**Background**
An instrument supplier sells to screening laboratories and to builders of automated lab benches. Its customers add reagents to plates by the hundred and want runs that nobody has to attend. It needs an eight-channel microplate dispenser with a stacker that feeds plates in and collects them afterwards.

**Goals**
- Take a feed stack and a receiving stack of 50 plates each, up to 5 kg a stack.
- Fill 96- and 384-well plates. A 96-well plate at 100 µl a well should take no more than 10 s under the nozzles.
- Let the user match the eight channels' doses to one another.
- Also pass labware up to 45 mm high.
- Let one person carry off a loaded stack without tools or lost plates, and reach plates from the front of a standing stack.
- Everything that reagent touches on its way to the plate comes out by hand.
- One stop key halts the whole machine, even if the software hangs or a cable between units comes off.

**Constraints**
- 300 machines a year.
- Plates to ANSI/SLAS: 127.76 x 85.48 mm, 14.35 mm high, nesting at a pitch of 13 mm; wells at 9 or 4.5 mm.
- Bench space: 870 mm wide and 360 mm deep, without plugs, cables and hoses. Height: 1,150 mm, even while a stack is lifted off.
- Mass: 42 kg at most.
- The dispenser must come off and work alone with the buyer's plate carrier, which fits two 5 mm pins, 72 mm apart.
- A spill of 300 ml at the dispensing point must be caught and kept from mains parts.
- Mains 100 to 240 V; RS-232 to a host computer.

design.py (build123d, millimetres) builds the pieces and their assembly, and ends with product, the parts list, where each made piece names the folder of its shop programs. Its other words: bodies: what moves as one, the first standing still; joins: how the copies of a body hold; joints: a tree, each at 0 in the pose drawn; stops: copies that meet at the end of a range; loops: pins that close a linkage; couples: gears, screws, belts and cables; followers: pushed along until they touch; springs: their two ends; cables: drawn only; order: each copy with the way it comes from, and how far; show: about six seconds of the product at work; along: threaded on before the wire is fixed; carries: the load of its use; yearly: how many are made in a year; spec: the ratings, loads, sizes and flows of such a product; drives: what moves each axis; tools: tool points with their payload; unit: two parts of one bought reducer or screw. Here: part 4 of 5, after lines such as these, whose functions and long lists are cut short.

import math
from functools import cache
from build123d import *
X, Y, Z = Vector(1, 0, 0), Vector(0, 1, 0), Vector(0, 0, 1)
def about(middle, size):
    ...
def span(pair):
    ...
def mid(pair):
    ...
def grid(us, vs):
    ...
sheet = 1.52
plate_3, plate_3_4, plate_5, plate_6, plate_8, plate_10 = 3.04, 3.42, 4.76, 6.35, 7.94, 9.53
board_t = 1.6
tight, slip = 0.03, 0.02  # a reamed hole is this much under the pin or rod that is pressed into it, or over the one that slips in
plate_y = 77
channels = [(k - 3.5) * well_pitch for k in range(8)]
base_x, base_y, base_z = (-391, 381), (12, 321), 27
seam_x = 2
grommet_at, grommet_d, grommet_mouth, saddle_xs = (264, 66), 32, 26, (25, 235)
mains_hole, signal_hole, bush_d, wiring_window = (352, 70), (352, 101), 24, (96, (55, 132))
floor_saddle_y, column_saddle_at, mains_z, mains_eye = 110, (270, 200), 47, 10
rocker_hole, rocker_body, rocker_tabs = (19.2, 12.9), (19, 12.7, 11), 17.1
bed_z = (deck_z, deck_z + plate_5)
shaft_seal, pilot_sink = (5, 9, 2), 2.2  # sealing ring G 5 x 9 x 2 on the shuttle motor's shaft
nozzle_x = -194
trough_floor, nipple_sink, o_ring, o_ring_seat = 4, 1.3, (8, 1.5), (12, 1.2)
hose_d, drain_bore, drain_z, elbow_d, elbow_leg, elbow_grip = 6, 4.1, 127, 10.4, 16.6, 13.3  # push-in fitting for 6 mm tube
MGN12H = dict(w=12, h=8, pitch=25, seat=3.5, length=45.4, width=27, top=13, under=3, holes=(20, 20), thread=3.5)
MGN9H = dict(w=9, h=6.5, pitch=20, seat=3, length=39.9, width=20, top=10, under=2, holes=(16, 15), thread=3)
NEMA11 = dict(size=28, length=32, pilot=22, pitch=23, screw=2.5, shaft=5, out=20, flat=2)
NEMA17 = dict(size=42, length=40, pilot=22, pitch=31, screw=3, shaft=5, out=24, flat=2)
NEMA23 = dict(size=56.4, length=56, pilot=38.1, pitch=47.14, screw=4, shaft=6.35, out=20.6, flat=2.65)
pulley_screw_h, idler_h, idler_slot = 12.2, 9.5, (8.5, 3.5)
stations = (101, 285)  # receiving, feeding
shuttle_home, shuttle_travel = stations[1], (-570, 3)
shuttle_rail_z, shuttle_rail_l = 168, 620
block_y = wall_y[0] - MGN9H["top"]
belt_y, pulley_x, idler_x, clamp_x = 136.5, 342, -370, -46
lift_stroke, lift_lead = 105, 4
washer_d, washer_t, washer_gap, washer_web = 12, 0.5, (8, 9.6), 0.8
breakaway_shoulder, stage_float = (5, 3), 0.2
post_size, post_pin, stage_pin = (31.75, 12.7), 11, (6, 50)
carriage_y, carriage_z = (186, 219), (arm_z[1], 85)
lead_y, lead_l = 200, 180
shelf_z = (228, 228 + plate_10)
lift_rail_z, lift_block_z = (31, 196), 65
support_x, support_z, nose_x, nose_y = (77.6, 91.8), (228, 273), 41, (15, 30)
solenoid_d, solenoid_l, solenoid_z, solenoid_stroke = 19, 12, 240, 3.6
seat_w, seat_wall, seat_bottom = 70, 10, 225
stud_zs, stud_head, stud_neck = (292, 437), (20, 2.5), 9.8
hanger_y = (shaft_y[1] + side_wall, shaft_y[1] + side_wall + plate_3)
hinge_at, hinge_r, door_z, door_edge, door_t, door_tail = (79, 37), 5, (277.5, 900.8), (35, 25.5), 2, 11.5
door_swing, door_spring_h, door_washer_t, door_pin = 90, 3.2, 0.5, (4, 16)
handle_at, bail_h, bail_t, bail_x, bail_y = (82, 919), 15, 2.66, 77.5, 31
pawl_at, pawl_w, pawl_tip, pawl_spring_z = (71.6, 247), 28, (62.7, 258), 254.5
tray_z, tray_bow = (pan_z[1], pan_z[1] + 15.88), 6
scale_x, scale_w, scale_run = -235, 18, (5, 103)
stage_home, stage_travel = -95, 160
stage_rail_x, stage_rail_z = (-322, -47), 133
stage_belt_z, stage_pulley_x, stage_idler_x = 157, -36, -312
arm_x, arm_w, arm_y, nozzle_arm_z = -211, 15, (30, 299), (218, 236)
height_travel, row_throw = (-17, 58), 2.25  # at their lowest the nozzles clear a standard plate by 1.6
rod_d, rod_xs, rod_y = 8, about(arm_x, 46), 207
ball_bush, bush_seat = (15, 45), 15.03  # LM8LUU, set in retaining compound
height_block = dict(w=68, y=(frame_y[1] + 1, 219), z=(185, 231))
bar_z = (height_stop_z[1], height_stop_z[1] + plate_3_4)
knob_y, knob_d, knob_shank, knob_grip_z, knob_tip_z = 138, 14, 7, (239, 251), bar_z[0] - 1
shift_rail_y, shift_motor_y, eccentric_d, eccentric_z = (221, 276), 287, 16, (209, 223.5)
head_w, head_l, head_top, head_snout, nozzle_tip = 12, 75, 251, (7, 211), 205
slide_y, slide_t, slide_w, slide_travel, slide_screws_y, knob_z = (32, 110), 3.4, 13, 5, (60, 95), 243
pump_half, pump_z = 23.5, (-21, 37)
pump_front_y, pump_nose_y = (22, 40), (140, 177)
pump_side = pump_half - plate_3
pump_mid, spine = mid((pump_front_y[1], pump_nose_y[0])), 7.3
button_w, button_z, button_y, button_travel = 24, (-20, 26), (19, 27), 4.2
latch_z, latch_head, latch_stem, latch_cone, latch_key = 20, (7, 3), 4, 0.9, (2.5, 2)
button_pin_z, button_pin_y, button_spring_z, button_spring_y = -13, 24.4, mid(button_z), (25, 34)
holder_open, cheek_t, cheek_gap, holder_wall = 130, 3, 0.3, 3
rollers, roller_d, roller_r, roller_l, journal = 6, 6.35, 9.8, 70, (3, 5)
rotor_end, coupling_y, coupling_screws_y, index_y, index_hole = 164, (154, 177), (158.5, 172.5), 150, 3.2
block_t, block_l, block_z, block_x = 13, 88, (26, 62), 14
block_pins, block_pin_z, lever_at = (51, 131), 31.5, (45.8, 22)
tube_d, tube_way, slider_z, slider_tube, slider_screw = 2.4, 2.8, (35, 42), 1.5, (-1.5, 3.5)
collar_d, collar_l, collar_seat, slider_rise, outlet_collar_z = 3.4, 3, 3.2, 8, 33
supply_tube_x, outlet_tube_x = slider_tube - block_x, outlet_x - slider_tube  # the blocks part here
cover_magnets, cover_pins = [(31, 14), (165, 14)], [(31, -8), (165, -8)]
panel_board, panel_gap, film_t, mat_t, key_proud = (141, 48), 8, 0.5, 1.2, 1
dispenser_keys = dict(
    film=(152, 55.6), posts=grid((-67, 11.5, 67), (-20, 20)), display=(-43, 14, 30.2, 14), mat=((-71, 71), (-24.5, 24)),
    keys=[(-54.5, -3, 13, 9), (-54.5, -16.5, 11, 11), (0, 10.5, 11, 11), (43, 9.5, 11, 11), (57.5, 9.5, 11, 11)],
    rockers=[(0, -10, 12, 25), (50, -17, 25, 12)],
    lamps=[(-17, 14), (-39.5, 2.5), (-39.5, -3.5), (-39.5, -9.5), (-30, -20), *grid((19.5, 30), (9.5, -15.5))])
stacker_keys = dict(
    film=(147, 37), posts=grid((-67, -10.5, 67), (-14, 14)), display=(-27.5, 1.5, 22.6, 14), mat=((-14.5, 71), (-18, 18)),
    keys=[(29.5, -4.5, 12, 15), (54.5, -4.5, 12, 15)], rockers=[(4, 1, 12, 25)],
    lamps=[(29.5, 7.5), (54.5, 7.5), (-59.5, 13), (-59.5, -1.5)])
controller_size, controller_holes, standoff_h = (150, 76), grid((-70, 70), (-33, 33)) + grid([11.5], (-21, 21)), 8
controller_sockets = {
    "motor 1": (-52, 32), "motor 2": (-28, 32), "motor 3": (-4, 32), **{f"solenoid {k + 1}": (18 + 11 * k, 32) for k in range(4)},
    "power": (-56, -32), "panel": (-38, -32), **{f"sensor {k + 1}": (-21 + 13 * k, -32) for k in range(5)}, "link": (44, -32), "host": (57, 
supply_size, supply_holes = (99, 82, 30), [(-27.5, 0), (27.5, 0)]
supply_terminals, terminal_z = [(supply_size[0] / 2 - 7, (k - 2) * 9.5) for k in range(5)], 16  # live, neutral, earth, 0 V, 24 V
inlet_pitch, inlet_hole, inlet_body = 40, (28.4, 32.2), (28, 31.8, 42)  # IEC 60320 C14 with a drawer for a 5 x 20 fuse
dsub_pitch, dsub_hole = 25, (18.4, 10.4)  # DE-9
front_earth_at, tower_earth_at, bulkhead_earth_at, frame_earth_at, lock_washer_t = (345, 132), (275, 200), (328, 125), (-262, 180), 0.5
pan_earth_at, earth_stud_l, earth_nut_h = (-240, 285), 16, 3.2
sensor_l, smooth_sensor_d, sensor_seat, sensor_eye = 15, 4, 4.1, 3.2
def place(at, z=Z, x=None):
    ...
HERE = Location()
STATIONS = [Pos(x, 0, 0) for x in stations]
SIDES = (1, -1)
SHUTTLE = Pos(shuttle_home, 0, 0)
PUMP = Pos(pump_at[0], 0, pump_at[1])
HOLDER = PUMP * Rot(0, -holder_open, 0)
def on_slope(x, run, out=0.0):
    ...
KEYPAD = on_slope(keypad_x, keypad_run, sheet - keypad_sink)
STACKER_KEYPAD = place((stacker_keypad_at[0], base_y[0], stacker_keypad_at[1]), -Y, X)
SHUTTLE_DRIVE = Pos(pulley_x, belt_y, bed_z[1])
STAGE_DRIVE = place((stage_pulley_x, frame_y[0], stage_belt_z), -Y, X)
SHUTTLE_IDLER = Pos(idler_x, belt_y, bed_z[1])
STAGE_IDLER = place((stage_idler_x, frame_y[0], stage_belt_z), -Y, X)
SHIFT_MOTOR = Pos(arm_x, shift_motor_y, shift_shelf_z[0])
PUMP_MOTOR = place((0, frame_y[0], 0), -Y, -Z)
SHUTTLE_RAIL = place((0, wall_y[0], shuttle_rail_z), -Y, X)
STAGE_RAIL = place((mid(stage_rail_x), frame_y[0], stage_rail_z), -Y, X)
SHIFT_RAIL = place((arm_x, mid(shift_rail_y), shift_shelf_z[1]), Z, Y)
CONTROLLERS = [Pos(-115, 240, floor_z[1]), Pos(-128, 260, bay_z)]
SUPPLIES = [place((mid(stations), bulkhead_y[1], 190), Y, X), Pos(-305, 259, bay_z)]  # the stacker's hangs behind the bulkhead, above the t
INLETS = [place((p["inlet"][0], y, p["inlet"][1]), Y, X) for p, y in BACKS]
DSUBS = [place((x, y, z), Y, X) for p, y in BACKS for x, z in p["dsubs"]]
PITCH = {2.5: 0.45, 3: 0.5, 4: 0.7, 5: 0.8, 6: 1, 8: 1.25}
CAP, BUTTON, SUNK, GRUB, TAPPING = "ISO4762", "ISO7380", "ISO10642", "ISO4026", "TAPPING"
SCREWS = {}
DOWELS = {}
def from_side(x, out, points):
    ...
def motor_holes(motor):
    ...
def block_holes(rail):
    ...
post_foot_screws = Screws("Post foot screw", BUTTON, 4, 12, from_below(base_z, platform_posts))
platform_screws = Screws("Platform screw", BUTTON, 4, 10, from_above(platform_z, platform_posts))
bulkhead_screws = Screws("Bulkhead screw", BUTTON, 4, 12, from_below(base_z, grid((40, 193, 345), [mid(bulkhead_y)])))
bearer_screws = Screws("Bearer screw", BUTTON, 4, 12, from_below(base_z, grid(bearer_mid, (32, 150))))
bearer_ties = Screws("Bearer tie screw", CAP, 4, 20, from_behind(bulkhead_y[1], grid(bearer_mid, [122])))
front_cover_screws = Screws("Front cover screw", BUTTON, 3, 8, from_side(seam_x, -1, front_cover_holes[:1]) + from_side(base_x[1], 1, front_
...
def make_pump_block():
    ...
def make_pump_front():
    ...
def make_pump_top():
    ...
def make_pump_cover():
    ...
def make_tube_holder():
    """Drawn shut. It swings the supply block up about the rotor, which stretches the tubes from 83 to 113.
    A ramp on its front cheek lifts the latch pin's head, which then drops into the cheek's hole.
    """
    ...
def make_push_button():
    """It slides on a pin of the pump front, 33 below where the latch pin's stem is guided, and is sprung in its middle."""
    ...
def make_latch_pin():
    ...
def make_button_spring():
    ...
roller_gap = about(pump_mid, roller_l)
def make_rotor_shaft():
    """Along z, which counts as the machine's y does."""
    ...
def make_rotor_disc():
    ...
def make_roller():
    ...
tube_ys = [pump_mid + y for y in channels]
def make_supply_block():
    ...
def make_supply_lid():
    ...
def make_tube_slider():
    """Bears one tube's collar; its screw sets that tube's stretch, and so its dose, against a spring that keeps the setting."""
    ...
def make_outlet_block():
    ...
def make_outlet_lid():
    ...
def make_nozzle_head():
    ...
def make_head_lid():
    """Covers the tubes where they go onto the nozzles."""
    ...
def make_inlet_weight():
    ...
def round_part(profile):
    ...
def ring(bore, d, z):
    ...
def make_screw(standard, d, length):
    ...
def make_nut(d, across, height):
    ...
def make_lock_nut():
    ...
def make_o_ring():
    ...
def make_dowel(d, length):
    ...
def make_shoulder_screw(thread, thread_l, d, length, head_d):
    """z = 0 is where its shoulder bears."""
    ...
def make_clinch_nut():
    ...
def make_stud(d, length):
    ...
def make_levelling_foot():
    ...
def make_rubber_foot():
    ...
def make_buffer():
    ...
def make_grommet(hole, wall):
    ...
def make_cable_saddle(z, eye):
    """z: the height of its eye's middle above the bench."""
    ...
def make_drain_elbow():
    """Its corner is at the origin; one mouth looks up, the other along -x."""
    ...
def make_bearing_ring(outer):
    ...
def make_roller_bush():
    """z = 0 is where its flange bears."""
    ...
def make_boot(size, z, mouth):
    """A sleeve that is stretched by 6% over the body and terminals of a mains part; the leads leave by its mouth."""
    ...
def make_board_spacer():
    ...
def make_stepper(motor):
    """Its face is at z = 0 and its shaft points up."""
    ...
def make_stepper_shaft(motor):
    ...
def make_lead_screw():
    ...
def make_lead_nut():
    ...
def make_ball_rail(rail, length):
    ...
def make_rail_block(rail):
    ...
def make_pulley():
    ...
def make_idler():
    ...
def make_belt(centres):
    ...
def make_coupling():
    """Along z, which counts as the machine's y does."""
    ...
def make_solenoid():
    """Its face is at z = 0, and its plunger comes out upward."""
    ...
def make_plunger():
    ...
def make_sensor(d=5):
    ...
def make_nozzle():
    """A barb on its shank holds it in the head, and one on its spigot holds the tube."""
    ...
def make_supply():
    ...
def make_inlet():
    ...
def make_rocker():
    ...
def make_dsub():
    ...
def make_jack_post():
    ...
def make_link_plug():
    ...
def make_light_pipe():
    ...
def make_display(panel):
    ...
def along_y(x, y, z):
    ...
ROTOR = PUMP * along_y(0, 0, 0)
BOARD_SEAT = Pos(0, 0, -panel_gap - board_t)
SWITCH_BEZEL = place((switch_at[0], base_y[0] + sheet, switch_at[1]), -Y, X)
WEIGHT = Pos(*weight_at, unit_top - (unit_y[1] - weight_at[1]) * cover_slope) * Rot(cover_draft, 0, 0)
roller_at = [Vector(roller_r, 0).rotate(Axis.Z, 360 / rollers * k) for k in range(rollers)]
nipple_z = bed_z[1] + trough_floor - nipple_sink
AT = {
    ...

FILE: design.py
    "Ball bush": [Pos(x, rod_y, height_block["z"][0]) for x in rod_xs],
    "Counter spring": [Pos(x, rod_y, tray_z[1]) for x in rod_xs],
    "Slide screw": slide_screws + bar_screws,
    "Slide washer": [seat * Pos(0, 0, slide_t) for seat in slide_screws],
    "Bar washer": [seat * Pos(0, 0, span(bar_z)) for seat in bar_screws],
    "Pump bearing": [ROTOR * Pos(0, 0, y) for y in (front_bearing_y, rear_bearing_y)],
    "Rotor disc": [ROTOR * Pos(0, 0, roller_gap[0]) * Rot(0, 180, 0), ROTOR * Pos(0, 0, roller_gap[1])],
    "Roller bush": [ROTOR * Pos(p.X, p.Y, y) * Rot(0, turn, 0) for y, turn in zip(roller_gap, (180, 0)) for p in roller_at],
    "Roller": [ROTOR * Pos(p.X, p.Y, pump_mid) for p in roller_at],
    "Cover magnet": [PUMP * seat * Pos(0, 0, -3) for seat in from_side(pump_side, 1, cover_magnets)],
    "Cover pin": [PUMP * seat * Pos(0, 0, -5) for seat in from_side(pump_side, 1, cover_pins)],
    "Block pin": [HOLDER * seat for seat in from_side(-pump_half, 1, grid(block_pins, [block_pin_z]))],
    "Tube slider": [HOLDER * Pos(-block_x, y, slider_z[0]) for y in tube_ys],
    "Slider spring": [HOLDER * Pos(slider_screw[0] - block_x, y + slider_screw[1], slider_z[1]) for y in tube_ys],
    "Tube collar": [HOLDER * Pos(supply_tube_x, y, slider_z[1] - collar_l) for y in tube_ys] + [PUMP * Pos(outlet_tube_x, y, outlet_collar_z) for y in tube_ys],
    "Nozzle": [Pos(nozzle_x, plate_y + y, nozzle_tip) for y in channels],
}


def copies(places, piece):
    return [p * piece for p in places]


def driven(row):
    return copies(row.places, make_screw(row.standard, row.d, row.length))


def pinned(row):
    return copies(AT[row.name], make_dowel(row.d, row.length))


if __name__ == "__main__":
    assembly = Compound(children=[
        HERE * make_floor_plate(),  # Floor plate-1
        *copies(AT["Levelling foot"], make_levelling_foot()),  # Levelling foot
        *copies(AT["Foot lock nut"], make_nut(8, 13, 6.8)),  # Foot lock nut
        *copies(AT["Platform post"], make_platform_post()),  # Platform post
        HERE * make_platform_cover(),  # Platform cover-1
        HERE * make_front_cover(),  # Front cover-1
        SWITCH_BEZEL * make_switch_bezel(),  # Switch bezel-1
        *copies(AT["Switch stud"], make_stud(3, 10)),  # Switch stud
        *copies(AT["Switch nut"], make_nut(3, 5.5, 2.4)),  # Switch nut
        *copies(AT["Mains switch"], make_rocker()),  # Mains switch
        *copies(AT["Mains switch"], make_boot(rocker_body, (-rocker_tabs - 5, -3), (10, 6))),  # Switch boot
        place((seam_x, *grommet_at), -X) * make_grommet(grommet_d, sheet),  # Grommet-1
        *copies(AT["Bulkhead grommet"], make_grommet(bush_d, plate_10)),  # Bulkhead grommet
        *copies(AT["Cable saddle"], make_cable_saddle(grommet_at[1] + 1, 24)),  # Cable saddle
        *copies(AT["Mains saddle"], make_cable_saddle(mains_z, mains_eye)),  # Mains saddle
        HERE * make_tower_cover(),  # Tower cover-1
        HERE * make_rear_panel(),  # Rear panel-1
        *copies(AT["Rear clinch nut"], make_clinch_nut()),  # Rear clinch nut
        HERE * make_bulkhead(),  # Bulkhead-1
        *copies(AT["Track bearer"], make_track_bearer()),  # Track bearer
        STACKER_KEYPAD * make_panel_film(),  # Panel film-1
        STACKER_KEYPAD * make_panel_mat(),  # Panel mat-1
        STACKER_KEYPAD * BOARD_SEAT * make_panel_board(),  # Panel board-1
        STACKER_KEYPAD * Pos(*stacker_keys["display"][:2], -panel_gap) * make_display(stacker_keys),  # Panel display-1
        *copies(AT["Panel standoff"], ring(3, 4.2, (0, panel_gap))),  # Panel standoff
        *copies(AT["Light pipe"], make_light_pipe()),  # Light pipe
        *copies(AT["Controller board"], make_controller_board()),  # Controller board
        *copies(AT["Board spacer"], make_board_spacer()),  # Board spacer
        *copies(SUPPLIES, make_supply()),  # Power supply
        *copies(INLETS, make_inlet()),  # Mains inlet
        *copies(INLETS, make_boot(inlet_body, (-inlet_body[2] - 6, -25), (19, 9))),  # Inlet boot
        *copies(AT["Inlet clinch nut"], make_clinch_nut()),  # Inlet clinch nut
        *copies(AT["Earth stud"], make_stud(4, earth_stud_l)),  # Earth stud
        *copies(AT["Earth washer"], ring(4.3, 8, (0, lock_washer_t))),  # Earth washer
        *copies(AT["Earth nut"], make_nut(4, 7, earth_nut_h)),  # Earth nut
        *copies(DSUBS, make_dsub()),  # Serial socket
        *copies(AT["Jack post"], make_jack_post()),  # Jack post
        *copies(AT["Link plug"], make_link_plug()),  # Link plug
        *copies(AT["Sensor"], make_sensor()),  # Sensor
        *copies(AT["Smooth sensor"], make_sensor(smooth_sensor_d)),  # Smooth sensor
        *copies(AT["Plate sensor"], make_sensor()),  # Plate sensor
        *copies(AT["Sensor nut"], make_nut(5, 8, 2.7)),  # Sensor nut

        HERE * make_track_bed(),  # Track bed-1
        *copies(STATIONS, make_lift_collar()),  # Lift collar
        SHUTTLE_DRIVE * ring(*shaft_seal[:2], (-shaft_seal[2], 0)),  # Shaft seal-1
        HERE * make_front_rail(),  # Front rail-1
        HERE * make_rear_wall(),  # Rear wall-1
        HERE * make_hood(),  # Hood-1
        HERE * make_left_end_cap(),  # Left end cap-1
        HERE * make_right_end_cap(),  # Right end cap-1
        *copies(AT["Buffer"], make_buffer()),  # Buffer
        Pos(nozzle_x, plate_y, bed_z[1]) * make_trough(),  # Trough-1
        Pos(nozzle_x, plate_y, nipple_z - o_ring_seat[1] / 2) * make_o_ring(),  # Drain O-ring-1
        Pos(nozzle_x, plate_y, nipple_z) * make_drain_nipple(),  # Drain nipple-1
        Pos(nozzle_x, plate_y, drain_z) * make_drain_elbow(),  # Drain elbow-1
        SHUTTLE_RAIL * make_ball_rail(MGN9H, shuttle_rail_l),  # Shuttle rail-1
        SHUTTLE * SHUTTLE_RAIL * make_rail_block(MGN9H),  # Shuttle block-1
        SHUTTLE * make_shuttle(),  # Shuttle-1
        SHUTTLE_DRIVE * make_belt(pulley_x - idler_x),  # Shuttle belt-1
        *copies(AT["Belt motor"], make_stepper(NEMA17)),  # Belt motor
        *copies(AT["Belt motor shaft"], make_stepper_shaft(NEMA17)),  # Belt motor shaft
        *copies(AT["Pulley"], make_pulley()),  # Pulley
        *copies(AT["Idler"], make_idler()),  # Idler
        *copies(AT["Idler"], ring(3.1, 5.4, (0, idler_h))),  # Idler hub
        *copies(AT["Idler nut"], make_lock_nut()),  # Idler nut
        *copies(AT["Belt clamp"], make_belt_clamp()),  # Belt clamp

        *copies(STATIONS, make_lift_column()),  # Lift column
        *copies(STATIONS, make_motor_shelf()),  # Motor shelf
        *copies(AT["Lift motor"], make_stepper(NEMA17)),  # Lift motor
        *copies(AT["Lift motor"], make_lead_screw()),  # Lead screw
        *copies(AT["Lead nut"], make_lead_nut()),  # Lead nut
        *copies(AT["Lift rail"], make_ball_rail(MGN12H, span(lift_rail_z))),  # Lift rail
        *copies(AT["Lift block"], make_rail_block(MGN12H)),  # Lift block
        *copies(STATIONS, make_lift_carriage()),  # Lift carriage
        *copies(STATIONS, make_lift_arm()),  # Lift arm
        *copies(STATIONS, make_lift_post()),  # Lift post
        *copies(AT["Stage pin"], make_dowel(*stage_pin)),  # Stage pin
        *copies(STATIONS, make_lift_stage()),  # Lift stage
        *copies(AT["Breakaway washer"], make_breakaway_washer()),  # Breakaway washer
        *copies(AT["Breakaway screw"], make_shoulder_screw(4, 8, *breakaway_shoulder, washer_gap[0])),  # Breakaway screw

        *copies(STATIONS, make_right_support()),  # Right support
        *copies(STATIONS, make_left_support()),  # Left support
        *copies(AT["Solenoid"], make_solenoid()),  # Solenoid
        *copies(AT["Solenoid"], make_plunger()),  # Plunger
        STATIONS[0] * make_plate_guard(),  # Plate guard-1
        *copies(STATIONS, make_chimney_seat()),  # Chimney seat
        *copies(STATIONS, make_plate_guide()),  # Plate guide
        *copies(STATIONS, make_bracket_foot()),  # Bracket foot
        *copies(STATIONS, make_bracket_upright()),  # Bracket upright
        *copies(AT["Hanging stud"], make_hanging_stud()),  # Hanging stud

        *copies(STATIONS, make_right_chimney_side()),  # Right chimney side
        *copies(STATIONS, make_left_chimney_side()),  # Left chimney side
        *copies(STATIONS, make_right_chimney_head()),  # Right chimney head
        *copies(STATIONS, make_left_chimney_head()),  # Left chimney head
        *copies(STATIONS, make_right_door_lug()),  # Right door lug
        *copies(STATIONS, make_left_door_lug()),  # Left door lug
        *copies(AT["Door"], make_door()),  # Door
        *copies(AT["Door pin"], make_dowel(*door_pin)),  # Door pin
        *copies(AT["Door spring"], ring(4.2, 10, (0, door_spring_h))),  # Door spring
        *copies(AT["Door washer"], ring(4.2, 10, (0, door_washer_t))),  # Door washer
        *copies(STATIONS, make_hanger_plate()),  # Hanger plate
        *copies(STATIONS, make_chimney_tie()),  # Chimney tie
        *copies(AT["Pawl"], make_pawl_housing()),  # Pawl housing
        *copies(AT["Pawl"], make_pawl()),  # Pawl
        *copies(AT["Pawl pin"], make_dowel(3, 40)),  # Pawl pin
        *copies(AT["Pawl spring"], make_pawl_spring()),  # Pawl spring
        *copies(STATIONS, make_handle_bail()),  # Handle bail
        *copies(STATIONS, make_handle_grip()),  # Handle grip
        *copies(AT["Handle pivot"], make_shoulder_screw(4, 8, 6, 4, 12)),  # Handle pivot

        HERE * make_dispenser_pan(),  # Dispenser pan-1
        HERE * make_spill_tray(),  # Spill tray-1
        *copies(AT["Rubber foot"], make_rubber_foot()),  # Rubber foot
        HERE * make_frame(),  # Frame-1
        *copies(AT["Frame post"], make_frame_post()),  # Frame post
        HERE * make_back_panel(),  # Back panel-1
        HERE * make_dispenser_cover(),  # Dispenser cover-1
        on_slope(scale_x, mid(scale_run)) * make_scale_holder(),  # Scale holder-1
        on_slope(scale_x, mid(scale_run), 2) * make_height_scale(),  # Height scale-1
        KEYPAD * make_keypad_plate(),  # Keypad plate-1
        KEYPAD * make_keypad_film(),  # Keypad film-1
        KEYPAD * make_keypad_mat(),  # Keypad mat-1
        KEYPAD * BOARD_SEAT * make_keypad_board(),  # Keypad board-1
        KEYPAD * Pos(*dispenser_keys["display"][:2], -panel_gap) * make_display(dispenser_keys),  # Keypad display-1
        STAGE_RAIL * make_ball_rail(MGN12H, span(stage_rail_x)),  # Carriage rail-1
        STAGE_RAIL * Pos(stage_home - mid(stage_rail_x), 0, 0) * make_rail_block(MGN12H),  # Carriage block-1
        HERE * make_stage_carriage(),  # Stage carriage-1
        *copies(AT["Stage post"], make_dowel(5, 16)),  # Stage post
        STAGE_DRIVE * make_belt(stage_pulley_x - stage_idler_x),  # Carriage belt-1

        *copies(AT["Guide rod"], make_dowel(rod_d, 190)),  # Guide rod
        HERE * make_rod_bracket(),  # Rod bracket-1
        HERE * make_height_carriage(),  # Height carriage-1
        *copies(AT["Ball bush"], ring(rod_d + slip, ball_bush[0], (0, ball_bush[1]))),  # Ball bush
        *copies(AT["Counter spring"], make_counter_spring()),  # Counter spring
        HERE * make_clamp_bar(),  # Clamp bar-1
        *copies(AT["Bar washer"], ring(4.3, 9, (0, 4 - span(bar_z)))),  # Bar washer
        HERE * make_clamp_jaw(),  # Clamp jaw-1
        Pos(arm_x, knob_y, 0) * make_clamp_knob(),  # Clamp knob-1
        SHIFT_MOTOR * make_stepper(NEMA11),  # Shift motor-1
        SHIFT_MOTOR * make_stepper_shaft(NEMA11),  # Shift motor shaft-1
        SHIFT_MOTOR * Pos(row_throw, 0, 0) * make_eccentric(),  # Eccentric-1
        SHIFT_RAIL * make_ball_rail(MGN9H, span(shift_rail_y)),  # Shift rail-1
        SHIFT_RAIL * make_rail_block(MGN9H),  # Shift block-1
        HERE * make_nozzle_arm(),  # Nozzle arm-1
        HERE * make_head_holder(),  # Head holder-1
        HERE * make_format_slide(),  # Format slide-1
        place((arm_x, slide_y[0], knob_z), -Y) * make_slide_knob(),  # Slide knob-1
        *copies(AT["Slide screw"], make_shoulder_screw(3, 5, 4, 4, 9)),  # Slide screw
        *copies(AT["Slide washer"], ring(4.3, 9, (0, 4 - slide_t))),  # Slide washer

        PUMP * make_pump_block(),  # Pump block-1
        PUMP * make_pump_front(),  # Pump front-1
        PUMP * make_pump_top(),  # Pump top-1
        PUMP * make_pump_cover(),  # Pump cover-1
        *copies(AT["Cover magnet"], round_part([(0, 0), (3, 0), (3, 3), (0, 3)])),  # Cover magnet
        *copies(AT["Cover pin"], make_dowel(3, 8)),  # Cover pin
        PUMP * PUMP_MOTOR * make_stepper(NEMA23),  # Pump motor-1
        PUMP * PUMP_MOTOR * make_stepper_shaft(NEMA23),  # Pump motor shaft-1
        ROTOR * make_coupling(),  # Coupling-1
        *copies(AT["Pump bearing"], make_bearing_ring(outer=True)),  # Bearing outer ring
        *copies(AT["Pump bearing"], make_bearing_ring(outer=False)),  # Bearing inner ring
        AT["Pump bearing"][0] * ring(10.4, 12.8, (-bearing_float, 0)),  # Bearing spring-1
        ROTOR * make_rotor_shaft(),  # Rotor shaft-1
        *copies(AT["Rotor disc"], make_rotor_disc()),  # Rotor disc
        *copies(AT["Roller bush"], make_roller_bush()),  # Roller bush
        *copies(AT["Roller"], make_roller()),  # Roller
        HOLDER * make_tube_holder(),  # Tube holder-1
        PUMP * along_y(stop_pin_at[0], pump_front_y[1] - 5, stop_pin_at[1]) * make_dowel(3, 8),  # Holder stop-1
        *copies(AT["Block pin"], make_dowel(3, 12)),  # Block pin
        HOLDER * place((-pump_half + holder_wall, *lever_at), -X) * make_dowel(3, 12),  # Holder lever-1
        PUMP * make_push_button(),  # Push button-1
        PUMP * along_y(0, button_pin_y, button_pin_z) * make_dowel(3, 12),  # Button pin-1
        PUMP * along_y(0, button_y[1], latch_z) * make_latch_pin(),  # Latch pin-1
        PUMP * along_y(0, button_spring_y[0], button_spring_z) * make_button_spring(),  # Button spring-1

        HOLDER * make_supply_block(),  # Supply block-1
        HOLDER * make_supply_lid(),  # Supply lid-1
        *copies(AT["Tube slider"], make_tube_slider()),  # Tube slider
        *copies(AT["Slider spring"], ring(3.4, 4.4, (0, slider_rise))),  # Slider spring
        PUMP * make_outlet_block(),  # Outlet block-1
        PUMP * make_outlet_lid(),  # Outlet lid-1
        *copies(AT["Tube collar"], ring(tube_d, collar_d, (0, collar_l))),  # Tube collar
        HERE * make_nozzle_head(),  # Nozzle head-1
        HERE * make_head_lid(),  # Head lid-1
        *copies(AT["Nozzle"], make_nozzle()),  # Nozzle
        WEIGHT * make_inlet_weight(),  # Inlet weight-1

        *pinned(bulkhead_dowels),  # Bulkhead dowel
        *pinned(column_dowels),  # Column dowel
        *pinned(bearer_dowels),  # Bearer dowel
        *pinned(track_dowels),  # Track dowel
        *pinned(wall_dowels),  # Rear wall dowel
        *pinned(seat_dowels),  # Seat dowel
        *pinned(support_dowels),  # Support dowel
        *pinned(hanger_dowels),  # Hanger dowel
        *pinned(tie_dowels),  # Tie dowel
        *pinned(frame_dowels),  # Frame dowel
        *pinned(stage_stops),  # Carriage stop

        *driven(post_foot_screws),  # Post foot screw
        *driven(platform_screws),  # Platform screw
        *driven(bulkhead_screws),  # Bulkhead screw
        *driven(bearer_screws),  # Bearer screw
        *driven(bearer_ties),  # Bearer tie screw
        *driven(front_cover_screws),  # Front cover screw
        *driven(tower_screws),  # Tower screw
        *driven(rear_screws),  # Rear panel screw
        *driven(bed_screws),  # Track screw
        *driven(rim_screws),  # Front rail screw
        *driven(wall_screws),  # Rear wall screw
        *driven(cap_screws),  # End cap screw
        *driven(hood_screws),  # Hood screw
        *driven(shuttle_rail_screws),  # Shuttle rail screw
        *driven(shuttle_motor_screws),  # Shuttle motor screw
        *driven(shuttle_screws),  # Shuttle screw
        *driven(shuttle_clamp_screws),  # Shuttle clamp screw
        *driven(shuttle_idler_screw),  # Shuttle idler screw
        *driven(stage_idler_screw),  # Carriage idler screw

        *driven(pulley_screws),  # Pulley screw
        *driven(column_screws),  # Column screw
        *driven(shelf_screws),  # Shelf screw
        *driven(shelf_ties),  # Shelf tie screw
        *driven(lift_rail_screws),  # Lift rail screw
        *driven(lift_motor_screws),  # Lift motor screw
        *driven(carriage_screws),  # Lift carriage screw
        *driven(nut_screws),  # Lead nut screw
        *driven(lift_arm_screws),  # Lift arm screw
        *driven(lift_post_screws),  # Lift post screw
        *driven(support_screws),  # Support screw
        *driven(solenoid_screws),  # Solenoid screw
        *driven(seat_screws),  # Seat screw
        *driven(guide_screws),  # Guide screw
        *driven(upright_screws),  # Upright screw
        *driven(bracket_screws),  # Bracket screw
        *driven(guard_screws),  # Guard screw
        *driven(hanger_screws),  # Hanger screw
        *driven(tie_screws),  # Tie screw
        *driven(head_screws),  # Head screw
        *driven(housing_screws),  # Pawl housing screw
        *driven(lug_screws),  # Lug screw
        *driven(handle_stops),  # Handle stop screw
        *driven(nose_screws),  # Pawl nose screw
        *driven(pawl_stops),  # Pawl stop screw
        *driven(grip_screws),  # Grip screw
        *driven(foot_screws),  # Rubber foot screw
        *driven(frame_screws),  # Frame screw
        *driven(frame_post_screws),  # Frame post screw
        *driven(back_screws),  # Back panel screw
        *driven(cover_screws),  # Cover screw
        *driven(stage_rail_screws),  # Carriage rail screw
        *driven(stage_motor_screws),  # Carriage motor screw
        *driven(stage_screws),  # Carriage screw
        *driven(stage_clamp_screws),  # Carriage clamp screw
        *driven(rod_bracket_screws),  # Rod bracket screw
        *driven(shift_rail_screws),  # Shift rail screw
        *driven(shift_motor_screws),  # Shift motor screw
        *driven(eccentric_screw),  # Eccentric screw
        *driven(nozzle_arm_screws),  # Nozzle arm screw
        *driven(holder_screws),  # Head holder screw
        *driven(format_sensor_screw),  # Format sensor screw
        *driven(head_lid_screws),  # Head lid screw
        *driven(pump_screws),  # Pump screw
        *driven(pump_motor_screws),  # Pump motor screw
        *driven(roof_screws),  # Pump top screw
        *driven(disc_screws),  # Disc screw
        *driven(coupling_screws),  # Coupling screw
        *driven(tension_screws),  # Tension screw
        *driven(supply_lid_screws),  # Supply lid screw
        *driven(outlet_lid_screws),  # Outlet lid screw
        *driven(pump_sensor_screws),  # Pump sensor screw
        *driven(controller_screws),  # Controller screw
        *driven(stacker_supply_screws),  # Stacker supply screw
        *driven(dispenser_supply_screws),  # Dispenser supply screw
        *driven(earth_screws),  # Earth screw
        *driven(inlet_screws),  # Inlet screw
        *driven(stacker_panel_screws),  # Stacker panel screw
        *driven(keypad_screws),  # Keypad screw
    ])


# ---------------------------------------------------------------- the product

AL, AL_SHEET, PROFILE = "aluminium 6061-T6", "aluminium 5052-H32", "aluminium 6063-T6"
STEEL, STAINLESS, POM = "steel DC01", "stainless steel 303", "acetal (POM)"
CREAM, SATIN, BLACK, SLATE = "#e9e7df paint", "aluminium", "#17171b anodised", "#2a2935 anodised"

MADE = {
    "Floor plate": ("mild steel S235", "zinc steel"), "Platform post": (AL, SATIN), "Platform cover": (AL_SHEET, CREAM), "Front cover": (AL_SHEET, CREAM),
    "Switch bezel": ("PA12", "#e9e7df plastic"), "Tower cover": (AL_SHEET, CREAM), "Rear panel": (AL_SHEET, CREAM), "Bulkhead": (AL, CREAM), "Track bearer": (AL, SATIN),
    "Panel film": ("PET", "#eeede8 plastic"), "Panel mat": ("silicone", "#b4c6ee plastic"), "Panel board": ("FR4", "green plastic"), "Controller board": ("FR4", "green plastic"),
    "Track bed": (AL, BLACK), "Front rail": (PROFILE, SLATE), "Rear wall": (AL, BLACK), "Hood": (PROFILE, BLACK), "Left end cap": (AL, SLATE), "Right end cap": (AL, SLATE),
    "Trough": ("PP", "#d9d9cc plastic"), "Drain nipple": (STAINLESS, "stainless steel"), "Shuttle": (AL, SATIN), "Belt clamp": (AL, SATIN),
    "Lift column": (AL, SATIN), "Motor shelf": (AL, SATIN), "Lift carriage": (AL, SATIN), "Lift arm": (AL, SATIN), "Lift post": (AL, SATIN), "Lift stage": (AL, SATIN),
    "Breakaway washer": (POM, "white plastic"), "Right support": (AL, CREAM), "Left support": (AL, CREAM), "Plate guard": (AL, SATIN), "Chimney seat": (AL, SATIN),
    "Plate guide": (AL, SATIN), "Bracket foot": (AL, CREAM), "Bracket upright": (AL, CREAM), "Hanging stud": (STAINLESS, "stainless steel"),
    "Right chimney side": (PROFILE, SATIN), "Left chimney side": (PROFILE, SATIN), "Right chimney head": (AL, SATIN), "Left chimney head": (AL, SATIN),
    "Right door lug": (AL, SATIN), "Left door lug": (AL, SATIN), "Door": (PROFILE, SATIN), "Hanger plate": (AL, SATIN), "Chimney tie": (AL, SATIN),
    "Pawl housing": (AL, SATIN), "Pawl": (STAINLESS, "stainless steel"), "Pawl spring": ("stainless steel 304", "stainless steel"),
    "Handle bail": ("stainless steel 304", "stainless steel"), "Handle grip": ("ABS", "#3a607f plastic"),
    "Dispenser pan": (STEEL, CREAM), "Spill tray": (AL, "#1b1b22 paint"), "Frame": (AL, BLACK), "Frame post": (AL, SATIN), "Back panel": (AL_SHEET, CREAM),
    "Dispenser cover": ("ABS V0", "#ebe9e1 plastic"), "Scale holder": ("acrylic", "#2f6fb5 plastic"), "Height scale": ("acrylic", "white plastic"),
    "Keypad plate": (AL_SHEET, SATIN), "Keypad film": ("PET", "#e4e5e6 plastic"), "Keypad mat": ("silicone", "#a3bdf0 plastic"), "Keypad board": ("FR4", "green plastic"),
    "Stage carriage": (AL, BLACK), "Rod bracket": (AL, BLACK), "Height carriage": (AL, SATIN), "Clamp knob": (STAINLESS, "stainless steel"), "Eccentric": ("brass C360", "brass"),
    "Nozzle arm": (AL, SATIN), "Head holder": (AL, SATIN), "Format slide": (AL, SATIN), "Slide knob": (STAINLESS, "stainless steel"),
    "Pump block": (AL, BLACK), "Pump front": (AL, SLATE), "Pump top": (AL, SLATE), "Pump cover": ("mild steel S235", "#2a2935 paint"), "Rotor shaft": (STAINLESS, "stainless steel"),
    "Rotor disc": (STAINLESS, "stainless steel"), "Roller": (STAINLESS, "stainless steel"), "Tube holder": (AL, SLATE), "Push button": (AL, "#14a5cc anodised"),
    "Latch pin": (STAINLESS, "stainless steel"), "Button spring": ("stainless steel 304", "stainless steel"),
    "Supply block": ("PA12", "#26262c plastic"), "Tube slider": (POM, "#26262c plastic"), "Outlet block": ("PA12", "#26262c plastic"), "Nozzle head": ("PA12", "#26262c plastic"),
    "Inlet weight": ("PTFE", "#d8c4aa plastic"), "Counter spring": ("stainless steel 304", "stainless steel"),
    "Lift collar": ("PA12", "#17171b plastic"), "Clamp bar": ("mild steel S235", "zinc steel"), "Clamp jaw": ("brass C260", "brass"),
    "Supply lid": ("PA12", "#26262c plastic"), "Outlet lid": ("PA12", "#26262c plastic"), "Head lid": ("PA12", "#26262c plastic"),
}


def thread(d, a, b, male=False):
    return {"male": male, "d": d, "pitch": PITCH[d], "from": a, "to": b}


def sockets(d, points, z, depth):
    return [thread(d, [x, y, z], [x, y, z - depth]) for x, y in points]


def unit(name, grams, finish, material="steel", threads=()):
    return {"bought": name, "grams": grams, "finish": finish, "material": material, **({"threads": list(threads)} if threads else {})}


def stock(name, finish="stainless steel"):
    return {"bought": name, "finish": finish}


def ball_rail(name, rail, length, grams):
    sold, metal = f"stainless ball rail with block {name}, {length:g} long", "stainless steel"
    return unit(sold, round(grams[0] * length), metal, metal), unit(sold, grams[1], metal, metal, sockets(3, block_holes(rail), rail["top"], rail["thread"]))


BELT_MOTOR, LIFT_SET = "stepper motor NEMA 17 x 40, 0.42 N m 1.5 A 24 V", "stepper motor NEMA 17 x 40 with lead screw Tr8x4 and acetal nut, 0.42 N m 1.5 A 24 V"
PUMP_STEPPER, SHIFT_STEPPER = "stepper motor NEMA 23 x 56, 1.1 N m 1.5 A 24 V", "stepper motor NEMA 11 x 32, 0.06 N m 0.67 A 24 V"
SOLENOID, IDLER = "low-profile push solenoid 19 x 12 with return spring, 24 V 10 W at 10% duty", "GT2 idler 20 teeth on two stainless ball bearings"
nema17_threads, sensor_thread = sockets(3, motor_holes(NEMA17), 0, 5), [thread(5, [0, 0, 0], [0, 0, -sensor_l], True)]

BOUGHT = {
    "Levelling foot": unit("levelling foot 30, M8", 36, "stainless steel", "stainless steel", [thread(8, [0, 0, 13], [0, 0, base_z + 9], True)]),
    "Foot lock nut": stock("ISO4032 M8"), "Switch stud": stock("STUD M3x10", CREAM), "Switch nut": stock("ISO4032 M3"), "Mains switch": stock("SWITCH rocker", "black plastic"),
    "Grommet": unit("open grommet 27 for a 32 hole", 2, "black rubber", "rubber"), "Bulkhead grommet": unit("open grommet 19 for a 24 hole in 9.5", 3, "black rubber", "rubber"),
    "Switch boot": unit("insulating boot for a rocker switch", 2, "black rubber", "rubber"), "Inlet boot": unit("insulating boot for a C14 inlet", 3, "black rubber", "rubber"),
    "Cable saddle": unit("self-adhesive stand-off cable saddle 24", 2, "white plastic", "PA6"), "Mains saddle": unit("self-adhesive stand-off cable saddle 10", 1.5, "white plastic", "PA6"),
    "Rear clinch nut": stock("CLINCH M3"), "Inlet clinch nut": stock("CLINCH M3"),
    "Panel display": unit("LED display 3 digits 0.36 inch", 3, "#4a2228 plastic", "plastic"), "Keypad display": unit("LED display 4 digits 0.36 inch", 4, "#2a1418 plastic", "plastic"),
    "Panel standoff": stock("STANDOFF M3x8"), "Light pipe": unit("ribbed press-in light pipe 3 x 6.4", 0.06, "#8d9a8f plastic", "PC"),
    "Board spacer": unit("hex spacer M3 x 8, male and female", 1.6, "brass", "brass", [thread(3, [0, 0, 0], [0, 0, -5], True), *sockets(3, [(0, 0)], standoff_h, 6)]),
    "Power supply": unit("enclosed power supply 100-240 V to 24 V 50 W, with terminal cover", 230, "aluminium", "aluminium", sockets(3, supply_holes, 4.5, 4.5)),
    "Mains inlet": unit("IEC C14 inlet with filter and 1 A fuse, 250 V", 45, "black plastic", "plastic"), "Earth stud": stock(f"STUD M4x{earth_stud_l}", CREAM), "Earth nut": stock("ISO4032 M4"),
    "Earth washer": unit("toothed lock washer DIN 6797 A 4.3", 0.1, "zinc steel"),
    "Serial socket": unit("DE-9 panel socket with tapped flange", 6, "steel", threads=sockets(3, grid(about(0, dsub_pitch), [0]), -sheet, 4)),
    "Jack post": unit("D-sub jack post M3", 1, "steel", threads=[thread(3, [0, 0, 0], [0, 0, -5], True)]), "Link plug": unit("DE-9 plug of the link cable", 20, "grey plastic", "plastic"),
    "Sensor": unit("reflective optical sensor M5 x 15, 5 V, NPN, sees from 1 to 4 mm", 1.5, "stainless steel", threads=sensor_thread),
    "Plate sensor": unit("narrow-beam reflective optical sensor for clear plastics M5 x 15, 5 V, NPN, sees from 15 to 35 mm", 1.5, "stainless steel", threads=sensor_thread),
    "Smooth sensor": unit("reflective optical sensor, smooth barrel 4 x 15, 5 V, NPN, sees from 1 to 4 mm", 1, "stainless steel"),
    "Sensor nut": stock("ISO4035 M5"), "Shaft seal": unit("sealing ring G 5 x 9 x 2, NBR", 0.2, "black rubber", "rubber NBR"),
    "Drain elbow": unit("push-in union elbow for 6 mm tube, polypropylene, with toothed collets", 3, "black plastic", "PP"),
    "Drain O-ring": stock("ORING 8x1.5", "black rubber"), "Buffer": unit("rubber buffer 8 x 12 with M3 stud", 1.3, "black rubber", "rubber", [thread(3, [0, 0, 0], [0, 0, -6], True)]),
    **dict(zip(("Shuttle rail", "Shuttle block"), ball_rail("MGN9H", MGN9H, shuttle_rail_l, (0.38, 26)))),
    **dict(zip(("Lift rail", "Lift block"), ball_rail("MGN12H", MGN12H, span(lift_rail_z), (0.65, 54)))),
    **dict(zip(("Carriage rail", "Carriage block"), ball_rail("MGN12H", MGN12H, span(stage_rail_x), (0.65, 54)))),
    **dict(zip(("Shift rail", "Shift block"), ball_rail("MGN9H", MGN9H, span(shift_rail_y), (0.38, 26)))),
    "Shuttle belt": unit("timing belt GT2 x 6, 1464 long", 13, "black rubber", "rubber"), "Carriage belt": unit("timing belt GT2 x 6, 592 long", 5, "black rubber", "rubber"),
    "Belt motor": unit(BELT_MOTOR, 265, "blackened steel", threads=nema17_threads), "Belt motor shaft": unit(BELT_MOTOR, 17, "steel"),
    "Pulley": unit("GT2 pulley 20 teeth, bore 5", 6, "aluminium", "aluminium", [thread(3, [8, 0, pulley_screw_h], [2.5, 0, pulley_screw_h])]),
    "Idler": unit(IDLER, 4, "aluminium", "aluminium"), "Idler hub": unit(IDLER, 1, "stainless steel", "stainless steel"), "Idler nut": stock("ISO10511 M3"),
    "Lift motor": unit(LIFT_SET, 265, "blackened steel", threads=nema17_threads), "Lead screw": unit(LIFT_SET, 75, "stainless steel"), "Lead nut": unit(LIFT_SET, 2, "black plastic", "acetal"),
    "Breakaway screw": unit("low-head shoulder screw 5 x 3, M4", 2.2, "stainless steel", "stainless steel", [thread(4, [0, 0, 0], [0, 0, -8], True)]),
    "Stage pin": stock("ISO2338 6x50"), "Solenoid": unit(SOLENOID, 20, "zinc steel"), "Plunger": unit(SOLENOID, 2.5, "steel"),
    "Door pin": stock("ISO2338 4x16"), "Door spring": unit("stack of six disc springs DIN 2093 10 x 4.2 x 0.4, free 4.2, solid 2.4", 1.2, "stainless steel", "stainless steel"),
    "Door washer": unit("bronze thrust washer 4.2 x 10 x 0.5", 0.3, "bronze", "phosphor bronze"), "Pawl pin": stock("ISO2338 3x40"),
    "Handle pivot": unit("low-head shoulder screw 6 x 4, M4", 3.8, "stainless steel", "stainless steel", [thread(4, [0, 0, 0], [0, 0, -8], True)]),
    "Rubber foot": unit("screw-on rubber foot 18 x 13", 2.5, "black rubber", "rubber"), "Stage post": stock("ISO2338 5x16"), "Guide rod": unit("hardened ground shaft 8 h6 x 190", 75, "steel"),
    "Ball bush": unit("linear ball bush LM8LUU, 8 x 15 x 45", 30, "steel"),
    "Shift motor": unit(SHIFT_STEPPER, 100, "blackened steel", threads=sockets(2.5, motor_holes(NEMA11), 0, 5)), "Shift motor shaft": unit(SHIFT_STEPPER, 13, "steel"),
    "Slide screw": unit("low-head shoulder screw 4 x 4, M3", 1.9, "stainless steel", "stainless steel", [thread(3, [0, 0, 0], [0, 0, -5], True)]),
    **dict.fromkeys(("Slide washer", "Bar washer"), unit("wave spring washer 4.3 x 9 x 0.1, free 1.4, 5 N at 0.6", 0.04, "stainless steel", "stainless steel")),
    "Cover magnet": stock("MAGNET 6x3"), "Cover pin": stock("ISO2338 3x8"), "Pump motor": unit(PUMP_STEPPER, 680, "blackened steel"), "Pump motor shaft": unit(PUMP_STEPPER, 25, "steel"),
    "Coupling": unit("flexible shaft coupling 16 x 23, bores 6 and 6.35", 10, "aluminium", "aluminium", [thread(3, [0, 8, z], [0, 3, z]) for z in coupling_screws_y]),
    "Bearing outer ring": stock("BEARING 686", "steel"), "Bearing inner ring": stock("BEARING 686", "steel"),
    "Bearing spring": unit("wave spring washer 10.4 x 12.8 x 0.15 for a 686 bearing, free 1.5, 10 N at 0.7", 0.05, "stainless steel", "stainless steel"),
    "Roller bush": unit("flanged dry-running polymer plain bearing 3 x 4.5 x 5", 0.1, "#e3d9a8 plastic", "plastic"),
    "Holder stop": stock("ISO2338 3x8"), "Block pin": stock("ISO2338 3x12"), "Holder lever": stock("ISO2338 3x12"), "Button pin": stock("ISO2338 3x12"),
    "Nozzle": unit("dispensing nozzle, polypropylene, bore 0.58", 0.1, "white plastic", "PP"),
    "Slider spring": unit("compression spring 0.5 x 4.4, free 12, solid 4", 0.15, "stainless steel", "stainless steel"),
    "Tube collar": unit("silicone collar 3.4 x 3, Shore A 80, bonded on its tube", 0.02, "white plastic", "silicone"),
    **{name: stock(f"{row.standard} {'' if row.standard == TAPPING else 'M'}{row.d}x{row.length}", row.finish) for name, row in SCREWS.items()},
    **{name: stock(f"ISO2338 {row.d}x{row.length}") for name, row in DOWELS.items()},
}

# Threads cut on or in made pieces, that other made pieces screw to
PLANNED = {
    "Hanging stud": [thread(6, [0, 0, -2], [0, 0, -9], True)], "Drain nipple": [thread(8, [0, 0, -2], [0, 0, -7], True)], "Clamp knob": [thread(4, [0, 0, knob_relief_z[0]], [0, 0, knob_tip_z], True)],
    "Slide knob": [thread(4, [0, 0, -1.5], [0, 0, -8], True)], "Latch pin": [thread(3, [0, 0, -1.1], [0, 0, -4], True)],
    "Chimney seat": [thread(6, [0, hanger_y[1], stud_zs[0]], [0, hanger_y[1] + seat_wall, stud_zs[0]])],
    "Bracket upright": [thread(6, [0, hanger_y[1], stud_zs[1]], [0, hanger_y[1] + plate_10, stud_zs[1]])],
    "Track bed": [thread(8, [nozzle_x, plate_y, bed_z[1]], [nozzle_x, plate_y, bed_z[0]])],
    "Clamp bar": [thread(4, [arm_x, knob_y, bar_z[1]], [arm_x, knob_y, bar_z[0]])],
    "Format slide": [thread(4, [arm_x, slide_y[0], knob_z], [arm_x, slide_y[0] + 11, knob_z])],
    "Push button": [thread(3, [0, button_y[1], latch_z], [0, button_y[1] - 4.8, latch_z])],
}


def named(name, *numbers):
    """Copies of a piece by number; without numbers, all of them."""
    return [f"{name}-{k}" for k in numbers or range(1, len(SCREWS[name].places if name in SCREWS else AT[name]) + 1)]


def share(name, k):
    """The copies that belong to station or unit k, of two."""
    every = named(name)
    return every[(k - 1) * len(every) // 2:k * len(every) // 2]


def each(k, *names):
    return [f"{name}-{k}" for name in names]


def point(frame, *at):
    return list((frame * Pos(*at)).position)


def joint(name, kind, parent, at, axis, travel=None, **more):
    return {"name": name, "type": kind, "on": parent, "moves": name, "at": list(at), "axis": list(axis), **({"range": list(travel)} if travel else {}), **more}


def stop(name, at, a, b):
    return {"joint": name, "at": at, "between": [a, b]}


LIFTS = {1: "receiving lift", 2: "feed lift"}
CORNERS = [(2 * k - 1 + j, k, side, hand) for k in LIFTS for j, (side, hand) in enumerate(zip(SIDES, ("Right", "Left")))]  # number, station, side and hand
catch_travel, pawl_swing = 3.1, 22  # the pawl lies behind the side's ribs from 8 degrees on

bodies = {
    "frame": [],
    "shuttle": [*each(1, "Shuttle", "Shuttle block", "Belt clamp"), *named("Shuttle screw"), *named("Shuttle clamp screw")],
    "carriage": [*each(1, "Stage carriage", "Carriage block"), "Belt clamp-2", *named("Stage post"), *named("Carriage screw"), *named("Carriage clamp screw")],
    **{f"{axis} pulley": each(k, "Belt motor shaft", "Pulley", "Pulley screw") for k, axis in ((1, "shuttle"), (2, "carriage"))},
    **{f"{axis} idler": each(k, "Idler") for k, axis in ((1, "shuttle"), (2, "carriage"))},
    **{lift: each(k, "Lead nut", "Lift block", "Lift carriage", "Lift arm", "Lift post", "Lift stage", "Breakaway washer", "Breakaway screw")
       + [c for name in ("Stage pin", "Lift carriage screw", "Lead nut screw", "Lift arm screw", "Lift post screw") for c in share(name, k)] for k, lift in LIFTS.items()},
    **{f"{lift} screw": each(k, "Lead screw") for k, lift in LIFTS.items()},
    **{f"catch {n}": each(n, "Plunger") for n, *_ in CORNERS},
    **{f"pawl {n}": each(n, "Pawl", "Pawl nose screw", "Pawl stop screw") for n, *_ in CORNERS},
    **{f"door {n}": each(n, "Door") + named("Door pin", 2 * n - 1, 2 * n) for n, *_ in CORNERS},
    **{f"handle {k}": each(k, "Handle bail", "Handle grip") + share("Grip screw", k) for k in LIFTS},
    "nozzle height": [*each(1, "Height carriage", "Shift motor", "Shift rail", "Clamp bar", "Clamp jaw"), "Sensor-5", *share("Slide screw", 2),
                      *(c for name in ("Ball bush", "Bar washer", "Shift rail screw", "Shift motor screw") for c in named(name))],
    "height clamp": ["Clamp knob-1"],
    "row shift": each(1, "Shift motor shaft", "Eccentric", "Eccentric screw"),
    "nozzle arm": [*each(1, "Nozzle arm", "Shift block", "Head holder", "Nozzle head", "Head lid", "Head lid screw", "Smooth sensor", "Format sensor screw"), *share("Slide screw", 1),
                   *(c for name in ("Nozzle", "Nozzle arm screw", "Head holder screw", "Slide washer") for c in named(name))],
    "format slide": each(1, "Format slide", "Slide knob"),
    "pump": [*each(1, "Pump motor shaft", "Coupling", "Rotor shaft"), *named("Bearing inner ring", 1, 2), *named("Rotor disc"), *named("Roller bush"), *named("Disc screw"), *named("Coupling screw")],
    **{f"roller {k + 1}": each(k + 1, "Roller") for k in range(rollers)},
    "tube holder": [*each(1, "Tube holder", "Holder lever"), *named("Block pin")],
    "supply block": [*each(1, "Supply block", "Supply lid"), *share("Tube collar", 1), *(c for name in ("Tube slider", "Slider spring", "Tension screw", "Supply lid screw") for c in named(name))],
    "pump button": each(1, "Push button", "Latch pin"),
}

joints = [
    joint("shuttle", "slide", "frame", (shuttle_home, block_y, shuttle_rail_z), X, shuttle_travel),
    joint("shuttle pulley", "hinge", "frame", SHUTTLE_DRIVE.position, Z),
    joint("shuttle idler", "hinge", "frame", SHUTTLE_IDLER.position, Z),
    joint("carriage", "slide", "frame", (stage_home, stage_block_y, stage_rail_z), X, (-stage_travel, 0)),
    joint("carriage pulley", "hinge", "frame", STAGE_DRIVE.position, Y),
    joint("carriage idler", "hinge", "frame", STAGE_IDLER.position, Y),
    *(joint(lift, "slide", "frame", (stations[k - 1], carriage_y[1], lift_block_z), Z, (0, lift_stroke)) for k, lift in LIFTS.items()),
    *(joint(f"{lift} screw", "hinge", "frame", (stations[k - 1], lead_y, shelf_z[1]), Z) for k, lift in LIFTS.items()),
    *(joint(f"catch {n}", "slide", "frame", (stations[k - 1] + side * support_x[0], plate_y, solenoid_z), -X * side, (0, catch_travel)) for n, k, side, _ in CORNERS),
    *(joint(f"pawl {n}", "hinge", "frame", (stations[k - 1] + side * pawl_at[0], plate_y, pawl_at[1]), Y * side, (0, pawl_swing)) for n, k, side, _ in CORNERS),
    *(joint(f"door {n}", "hinge", "frame", (stations[k - 1] + side * hinge_at[0], hinge_at[1], mid(door_z)), Z * side, (0, door_swing), holds_by=[f"Door washer-{3 * n - 1}", f"Door-{n}"]) for n, k, side, _ in CORNERS),
    *(joint(f"handle {k}", "hinge", "frame", (stations[k - 1], *handle_at), -X, (0, 90), holds_by="hand") for k in LIFTS),
    joint("nozzle height", "slide", "frame", (arm_x, rod_y, mid(height_block["z"])), Z, height_travel, holds_by=["Clamp jaw-1", "Frame-1"], after={"height clamp": -90}),
    joint("height clamp", "screw", "nozzle height", (arm_x, knob_y, mid(bar_z)), -Z, (-180, 0), pitch=PITCH[4]),  # a quarter turn frees the carriage
    joint("row shift", "hinge", "nozzle height", (arm_x, shift_motor_y, mid(eccentric_z)), Z, (-90, 90)),
    joint("nozzle arm", "slide", "nozzle height", (arm_x, mid(shift_rail_y), nozzle_arm_z[0]), Y, about(0, 2 * row_throw)),
    joint("format slide", "slide", "nozzle arm", (arm_x, mid(slide_y), nozzle_arm_z[1]), Y, (0, slide_travel), holds_by=each(1, "Slide washer", "Format slide")),
    joint("pump", "hinge", "frame", point(PUMP, 0, pump_mid, 0), Y),
    *(joint(f"roller {k + 1}", "hinge", "pump", seat.position, Y) for k, seat in enumerate(AT["Roller"])),
    joint("tube holder", "hinge", "frame", point(PUMP, 0, pump_mid, 0), Y, (0, holder_open), holds_by="hand", after={"pump button": button_travel}),
    joint("supply block", "slide", "tube holder", AT["Block pin"][0].position, Plane(HOLDER).x_dir, (0, 10), lifts_off=True, comes_out=True),
    joint("pump button", "slide", "frame", point(PUMP, 0, button_y[1], latch_z), Y, (0, button_travel)),
]

stops = [
    *(stop(f"door {n}", at, f"Door-{n}", f"{hand} chimney side-{k}") for n, k, _, hand in CORNERS for at in (0, door_swing)),
    *(stop(f"handle {k}", 0, f"Handle bail-{k}", f"Right chimney head-{k}") for k in LIFTS),
    *(stop(f"handle {k}", 90, f"Handle bail-{k}", f"Handle stop screw-{2 * k}") for k in LIFTS),
    stop("nozzle height", height_travel[0], "Height carriage-1", "Frame-1"), stop("nozzle height", height_travel[1], "Height carriage-1", "Rod bracket-1"),
    stop("format slide", 0, "Format slide-1", "Slide screw-1"), stop("format slide", slide_travel, "Format slide-1", "Slide screw-1"),
    stop("tube holder", 0, "Tube holder-1", "Holder stop-1"), stop("tube holder", holder_open, "Tube holder-1", "Pump top-1"),
    stop("pump button", 0, "Latch pin-1", "Pump front-1"), stop("pump button", button_travel, "Push button-1", "Pump front-1"),
]


def side_dowels(k, side):
    return [share(row.name, k)[side > 0] for row in (hanger_dowels, tie_dowels)]


def joined(how, *pairs):
    return [[a, b, how] for a, b in pairs]


light_pipes = {1: named("Light pipe")[:len(stacker_keys["lamps"])], 2: named("Light pipe")[len(stacker_keys["lamps"]):]}
joins = [
    *joined("press", *((c, "Front cover-1") for c in named("Switch stud")), *((c, "Rear panel-1") for c in named("Rear clinch nut"))),
    *joined("press", *((c, panel) for k, panel in ((1, "Rear panel-1"), (2, "Back panel-1")) for c in share("Inlet clinch nut", k) + each(k, "Earth stud"))),
    *joined("press", ("Earth stud-3", "Front cover-1"), ("Earth stud-4", "Tower cover-1"), ("Earth stud-5", "Dispenser pan-1")),  # heads are painted with the covers, threads are masked
    *joined("press", *(each(k, "Switch boot", "Mains switch") for k in (1, 2)), *(each(k, "Inlet boot", "Mains inlet") for k in (1, 2))),
    *joined("press", *((c, panel) for k, panel in ((1, "Platform cover-1"), (2, "Keypad plate-1")) for c in share("Panel standoff", k))),
    *joined("press", *((c, panel) for k, panel in ((1, "Platform cover-1"), (2, "Keypad plate-1")) for c in light_pipes[k])),
    *joined("snap", ("Mains switch-1", "Switch bezel-1"), ("Mains switch-2", "Back panel-1"), ("Grommet-1", "Front cover-1"), *((c, "Bulkhead-1") for c in named("Bulkhead grommet")), ("Nozzle head-1", "Head holder-1")),
    *joined("press", ("Drain elbow-1", "Drain nipple-1")),  # pushed on: the fitting's O-ring and collet grip the spigot all round
    # Films, mats, the keypad, the scale and the cable saddles are held by adhesive tape
    *joined("glue", ("Panel film-1", "Platform cover-1"), ("Panel mat-1", "Platform cover-1"), ("Keypad film-1", "Keypad plate-1"), ("Keypad mat-1", "Keypad plate-1"),
            ("Keypad plate-1", "Dispenser cover-1"), ("Scale holder-1", "Dispenser cover-1"), ("Height scale-1", "Scale holder-1"), *((c, "Floor plate-1") for c in named("Cable saddle")),
            ("Mains saddle-1", "Floor plate-1"), ("Mains saddle-2", "Lift column-2")),
    *joined("glue", *((f"Lift collar-{k}", "Track bed-1") for k in LIFTS)), *joined("press", ("Shaft seal-1", "Track bed-1")),
    *joined("solder", ("Panel display-1", "Panel board-1"), ("Keypad display-1", "Keypad board-1")),
    *joined("press", ("Link plug-1", "Serial socket-1"), ("Link plug-2", "Serial socket-3")),  # pushed on, and held by their thumbscrews in the jack posts
    *joined("press", *((c, f"Lift stage-{k}") for k in LIFTS for c in share("Stage pin", k))),
    *joined("press", *((f"Pawl pin-{n}", f"Pawl housing-{n}") for n, *_ in CORNERS)),
    *joined("press", *((c, f"{host}-1") for row, host in ((bulkhead_dowels, "Bulkhead"), (wall_dowels, "Rear wall"), (frame_dowels, "Frame"), (stage_stops, "Frame")) for c in named(row.name))),
    *joined("press", *((c, f"{host}-{k}") for row, host in ((column_dowels, "Lift column"), (bearer_dowels, "Track bearer"), (track_dowels, "Track bearer"), (seat_dowels, "Chimney seat"))
                       for k in (1, 2) for c in share(row.name, k))),
    *joined("press", *((c, f"{hand} support-{k}") for n, k, _, hand in CORNERS for c in named("Support dowel", 2 * n - 1, 2 * n))),
    *joined("press", *((c, f"{hand} chimney side-{k}") for _, k, side, hand in CORNERS for c in side_dowels(k, side))),
    *joined("press", *((c, f"Door-{n}") for n, *_ in CORNERS for c in named("Door pin", 2 * n - 1, 2 * n))),
    *joined("rests", *((f"Hanger plate-{k}", f"Hanging stud-{2 * k}") for k in LIFTS), *((c, "Platform cover-1") for c in named("Rubber foot"))),
    *joined("press", *((c, "Stage carriage-1") for c in named("Stage post")), *((c, "Spill tray-1") for c in named("Guide rod"))),
    *joined("glue", *((c, "Height carriage-1") for c in named("Ball bush"))),
    *joined("press", *((c, "Pump front-1") for c in each(1, "Cover pin", "Holder stop", "Button pin")), ("Cover pin-2", "Pump block-1")),
    *joined("press", *((c, "Rotor shaft-1") for c in named("Bearing inner ring", 1, 2)), *((c, f"Rotor disc-{k}") for k in (1, 2) for c in share("Roller bush", k))),
    *joined("glue", ("Sensor-5", "Height carriage-1"), *(each(n, screw, "Pawl") for n, *_ in CORNERS for screw in ("Pawl nose screw", "Pawl stop screw"))),

    *joined("glue", ("Latch pin-1", "Push button-1"), *(pair for k in LIFTS for pair in zip(share("Hanging stud", k), each(k, "Chimney seat", "Bracket upright")))),
    *joined("glue", ("Cover magnet-1", "Pump front-1"), ("Cover magnet-2", "Pump block-1")), *joined("magnet", *(("Pump cover-1", c) for c in named("Cover magnet"))),
    *joined("press", *((c, "Tube holder-1") for c in named("Block pin") + ["Holder lever-1"]), *((c, "Nozzle head-1") for c in named("Nozzle"))),
    *joined("press", *zip(share("Tube collar", 1), named("Tube slider"))),
    *joined("rests", ("Outlet block-1", "Pump top-1"), ("Inlet weight-1", "Dispenser cover-1")),
]

# ---------------------------------------------------------------- cables and tubes


def cable(d, finish, points, body="frame"):
    """A cable along straight runs with rounded corners. A point is (x, y, z), or (body, x, y, z) if it isn't on body."""
    owners = [p[0] if len(p) == 4 else body for p in points]
    at = [Vector(*p[-3:]) for p in points]
    runs = [b - a for a, b in zip(at, at[1:])]
    through = [[owners[0], at[0], runs[0].normalized()]]
    for k, (a, b) in enumerate(zip(runs, runs[1:]), 1):
        room = min(a.length / (1 + (k > 1)), b.length / (1 + (k < len(runs) - 1))) - 0.1
        reach = min(max(4 * d * math.tan(math.radians(a.get_angle(b)) / 2), 2), room)
        through += [[owners[k], at[k] - a.normalized() * reach, a.normalized()], [owners[k], at[k] + b.normalized() * reach, b.normalized()]]
    through.append([owners[-1], at[-1], runs[-1].normalized()])
    return {"d": d, "finish": finish, "through": [[owner, list(p), list(way)] for owner, p, way in through]}


def socket(k, name, core=0):
    u, v = controller_sockets[name]
    return point(CONTROLLERS[k], u + 1.25 * core, v, standoff_h + board_t)


def stacker_lead(lane, d, name, *points, core=0):
    """From a part, along the trunk behind the lifts and through the grommet, to its socket on the controller."""
    y, z = grommet_at[0] + 4.4 * (lane % 4 - 1.5) + core, grommet_at[1] + 4.4 * (lane // 4 - 1.5) + 1
    sx, sy, sz = socket(0, name, core)
    x = points[-1][0]
    return cable(d, "grey plastic", [*points[:-1], (x, y, points[-1][2]), (x, y, z), (-22, y, z), (sx, sy, z + 4), (sx, sy, sz)])


def dispenser_lead(d, name, level, *points, core=0):
    sx, sy, sz = socket(1, name, core)
    return cable(d, "grey plastic", [*points, (sx, sy, level), (sx, sy, sz)])


def terminal(k, n):
    return point(SUPPLIES[k], *supply_terminals[n], terminal_z)


def above(at, z):
    return (at[0], at[1], z)
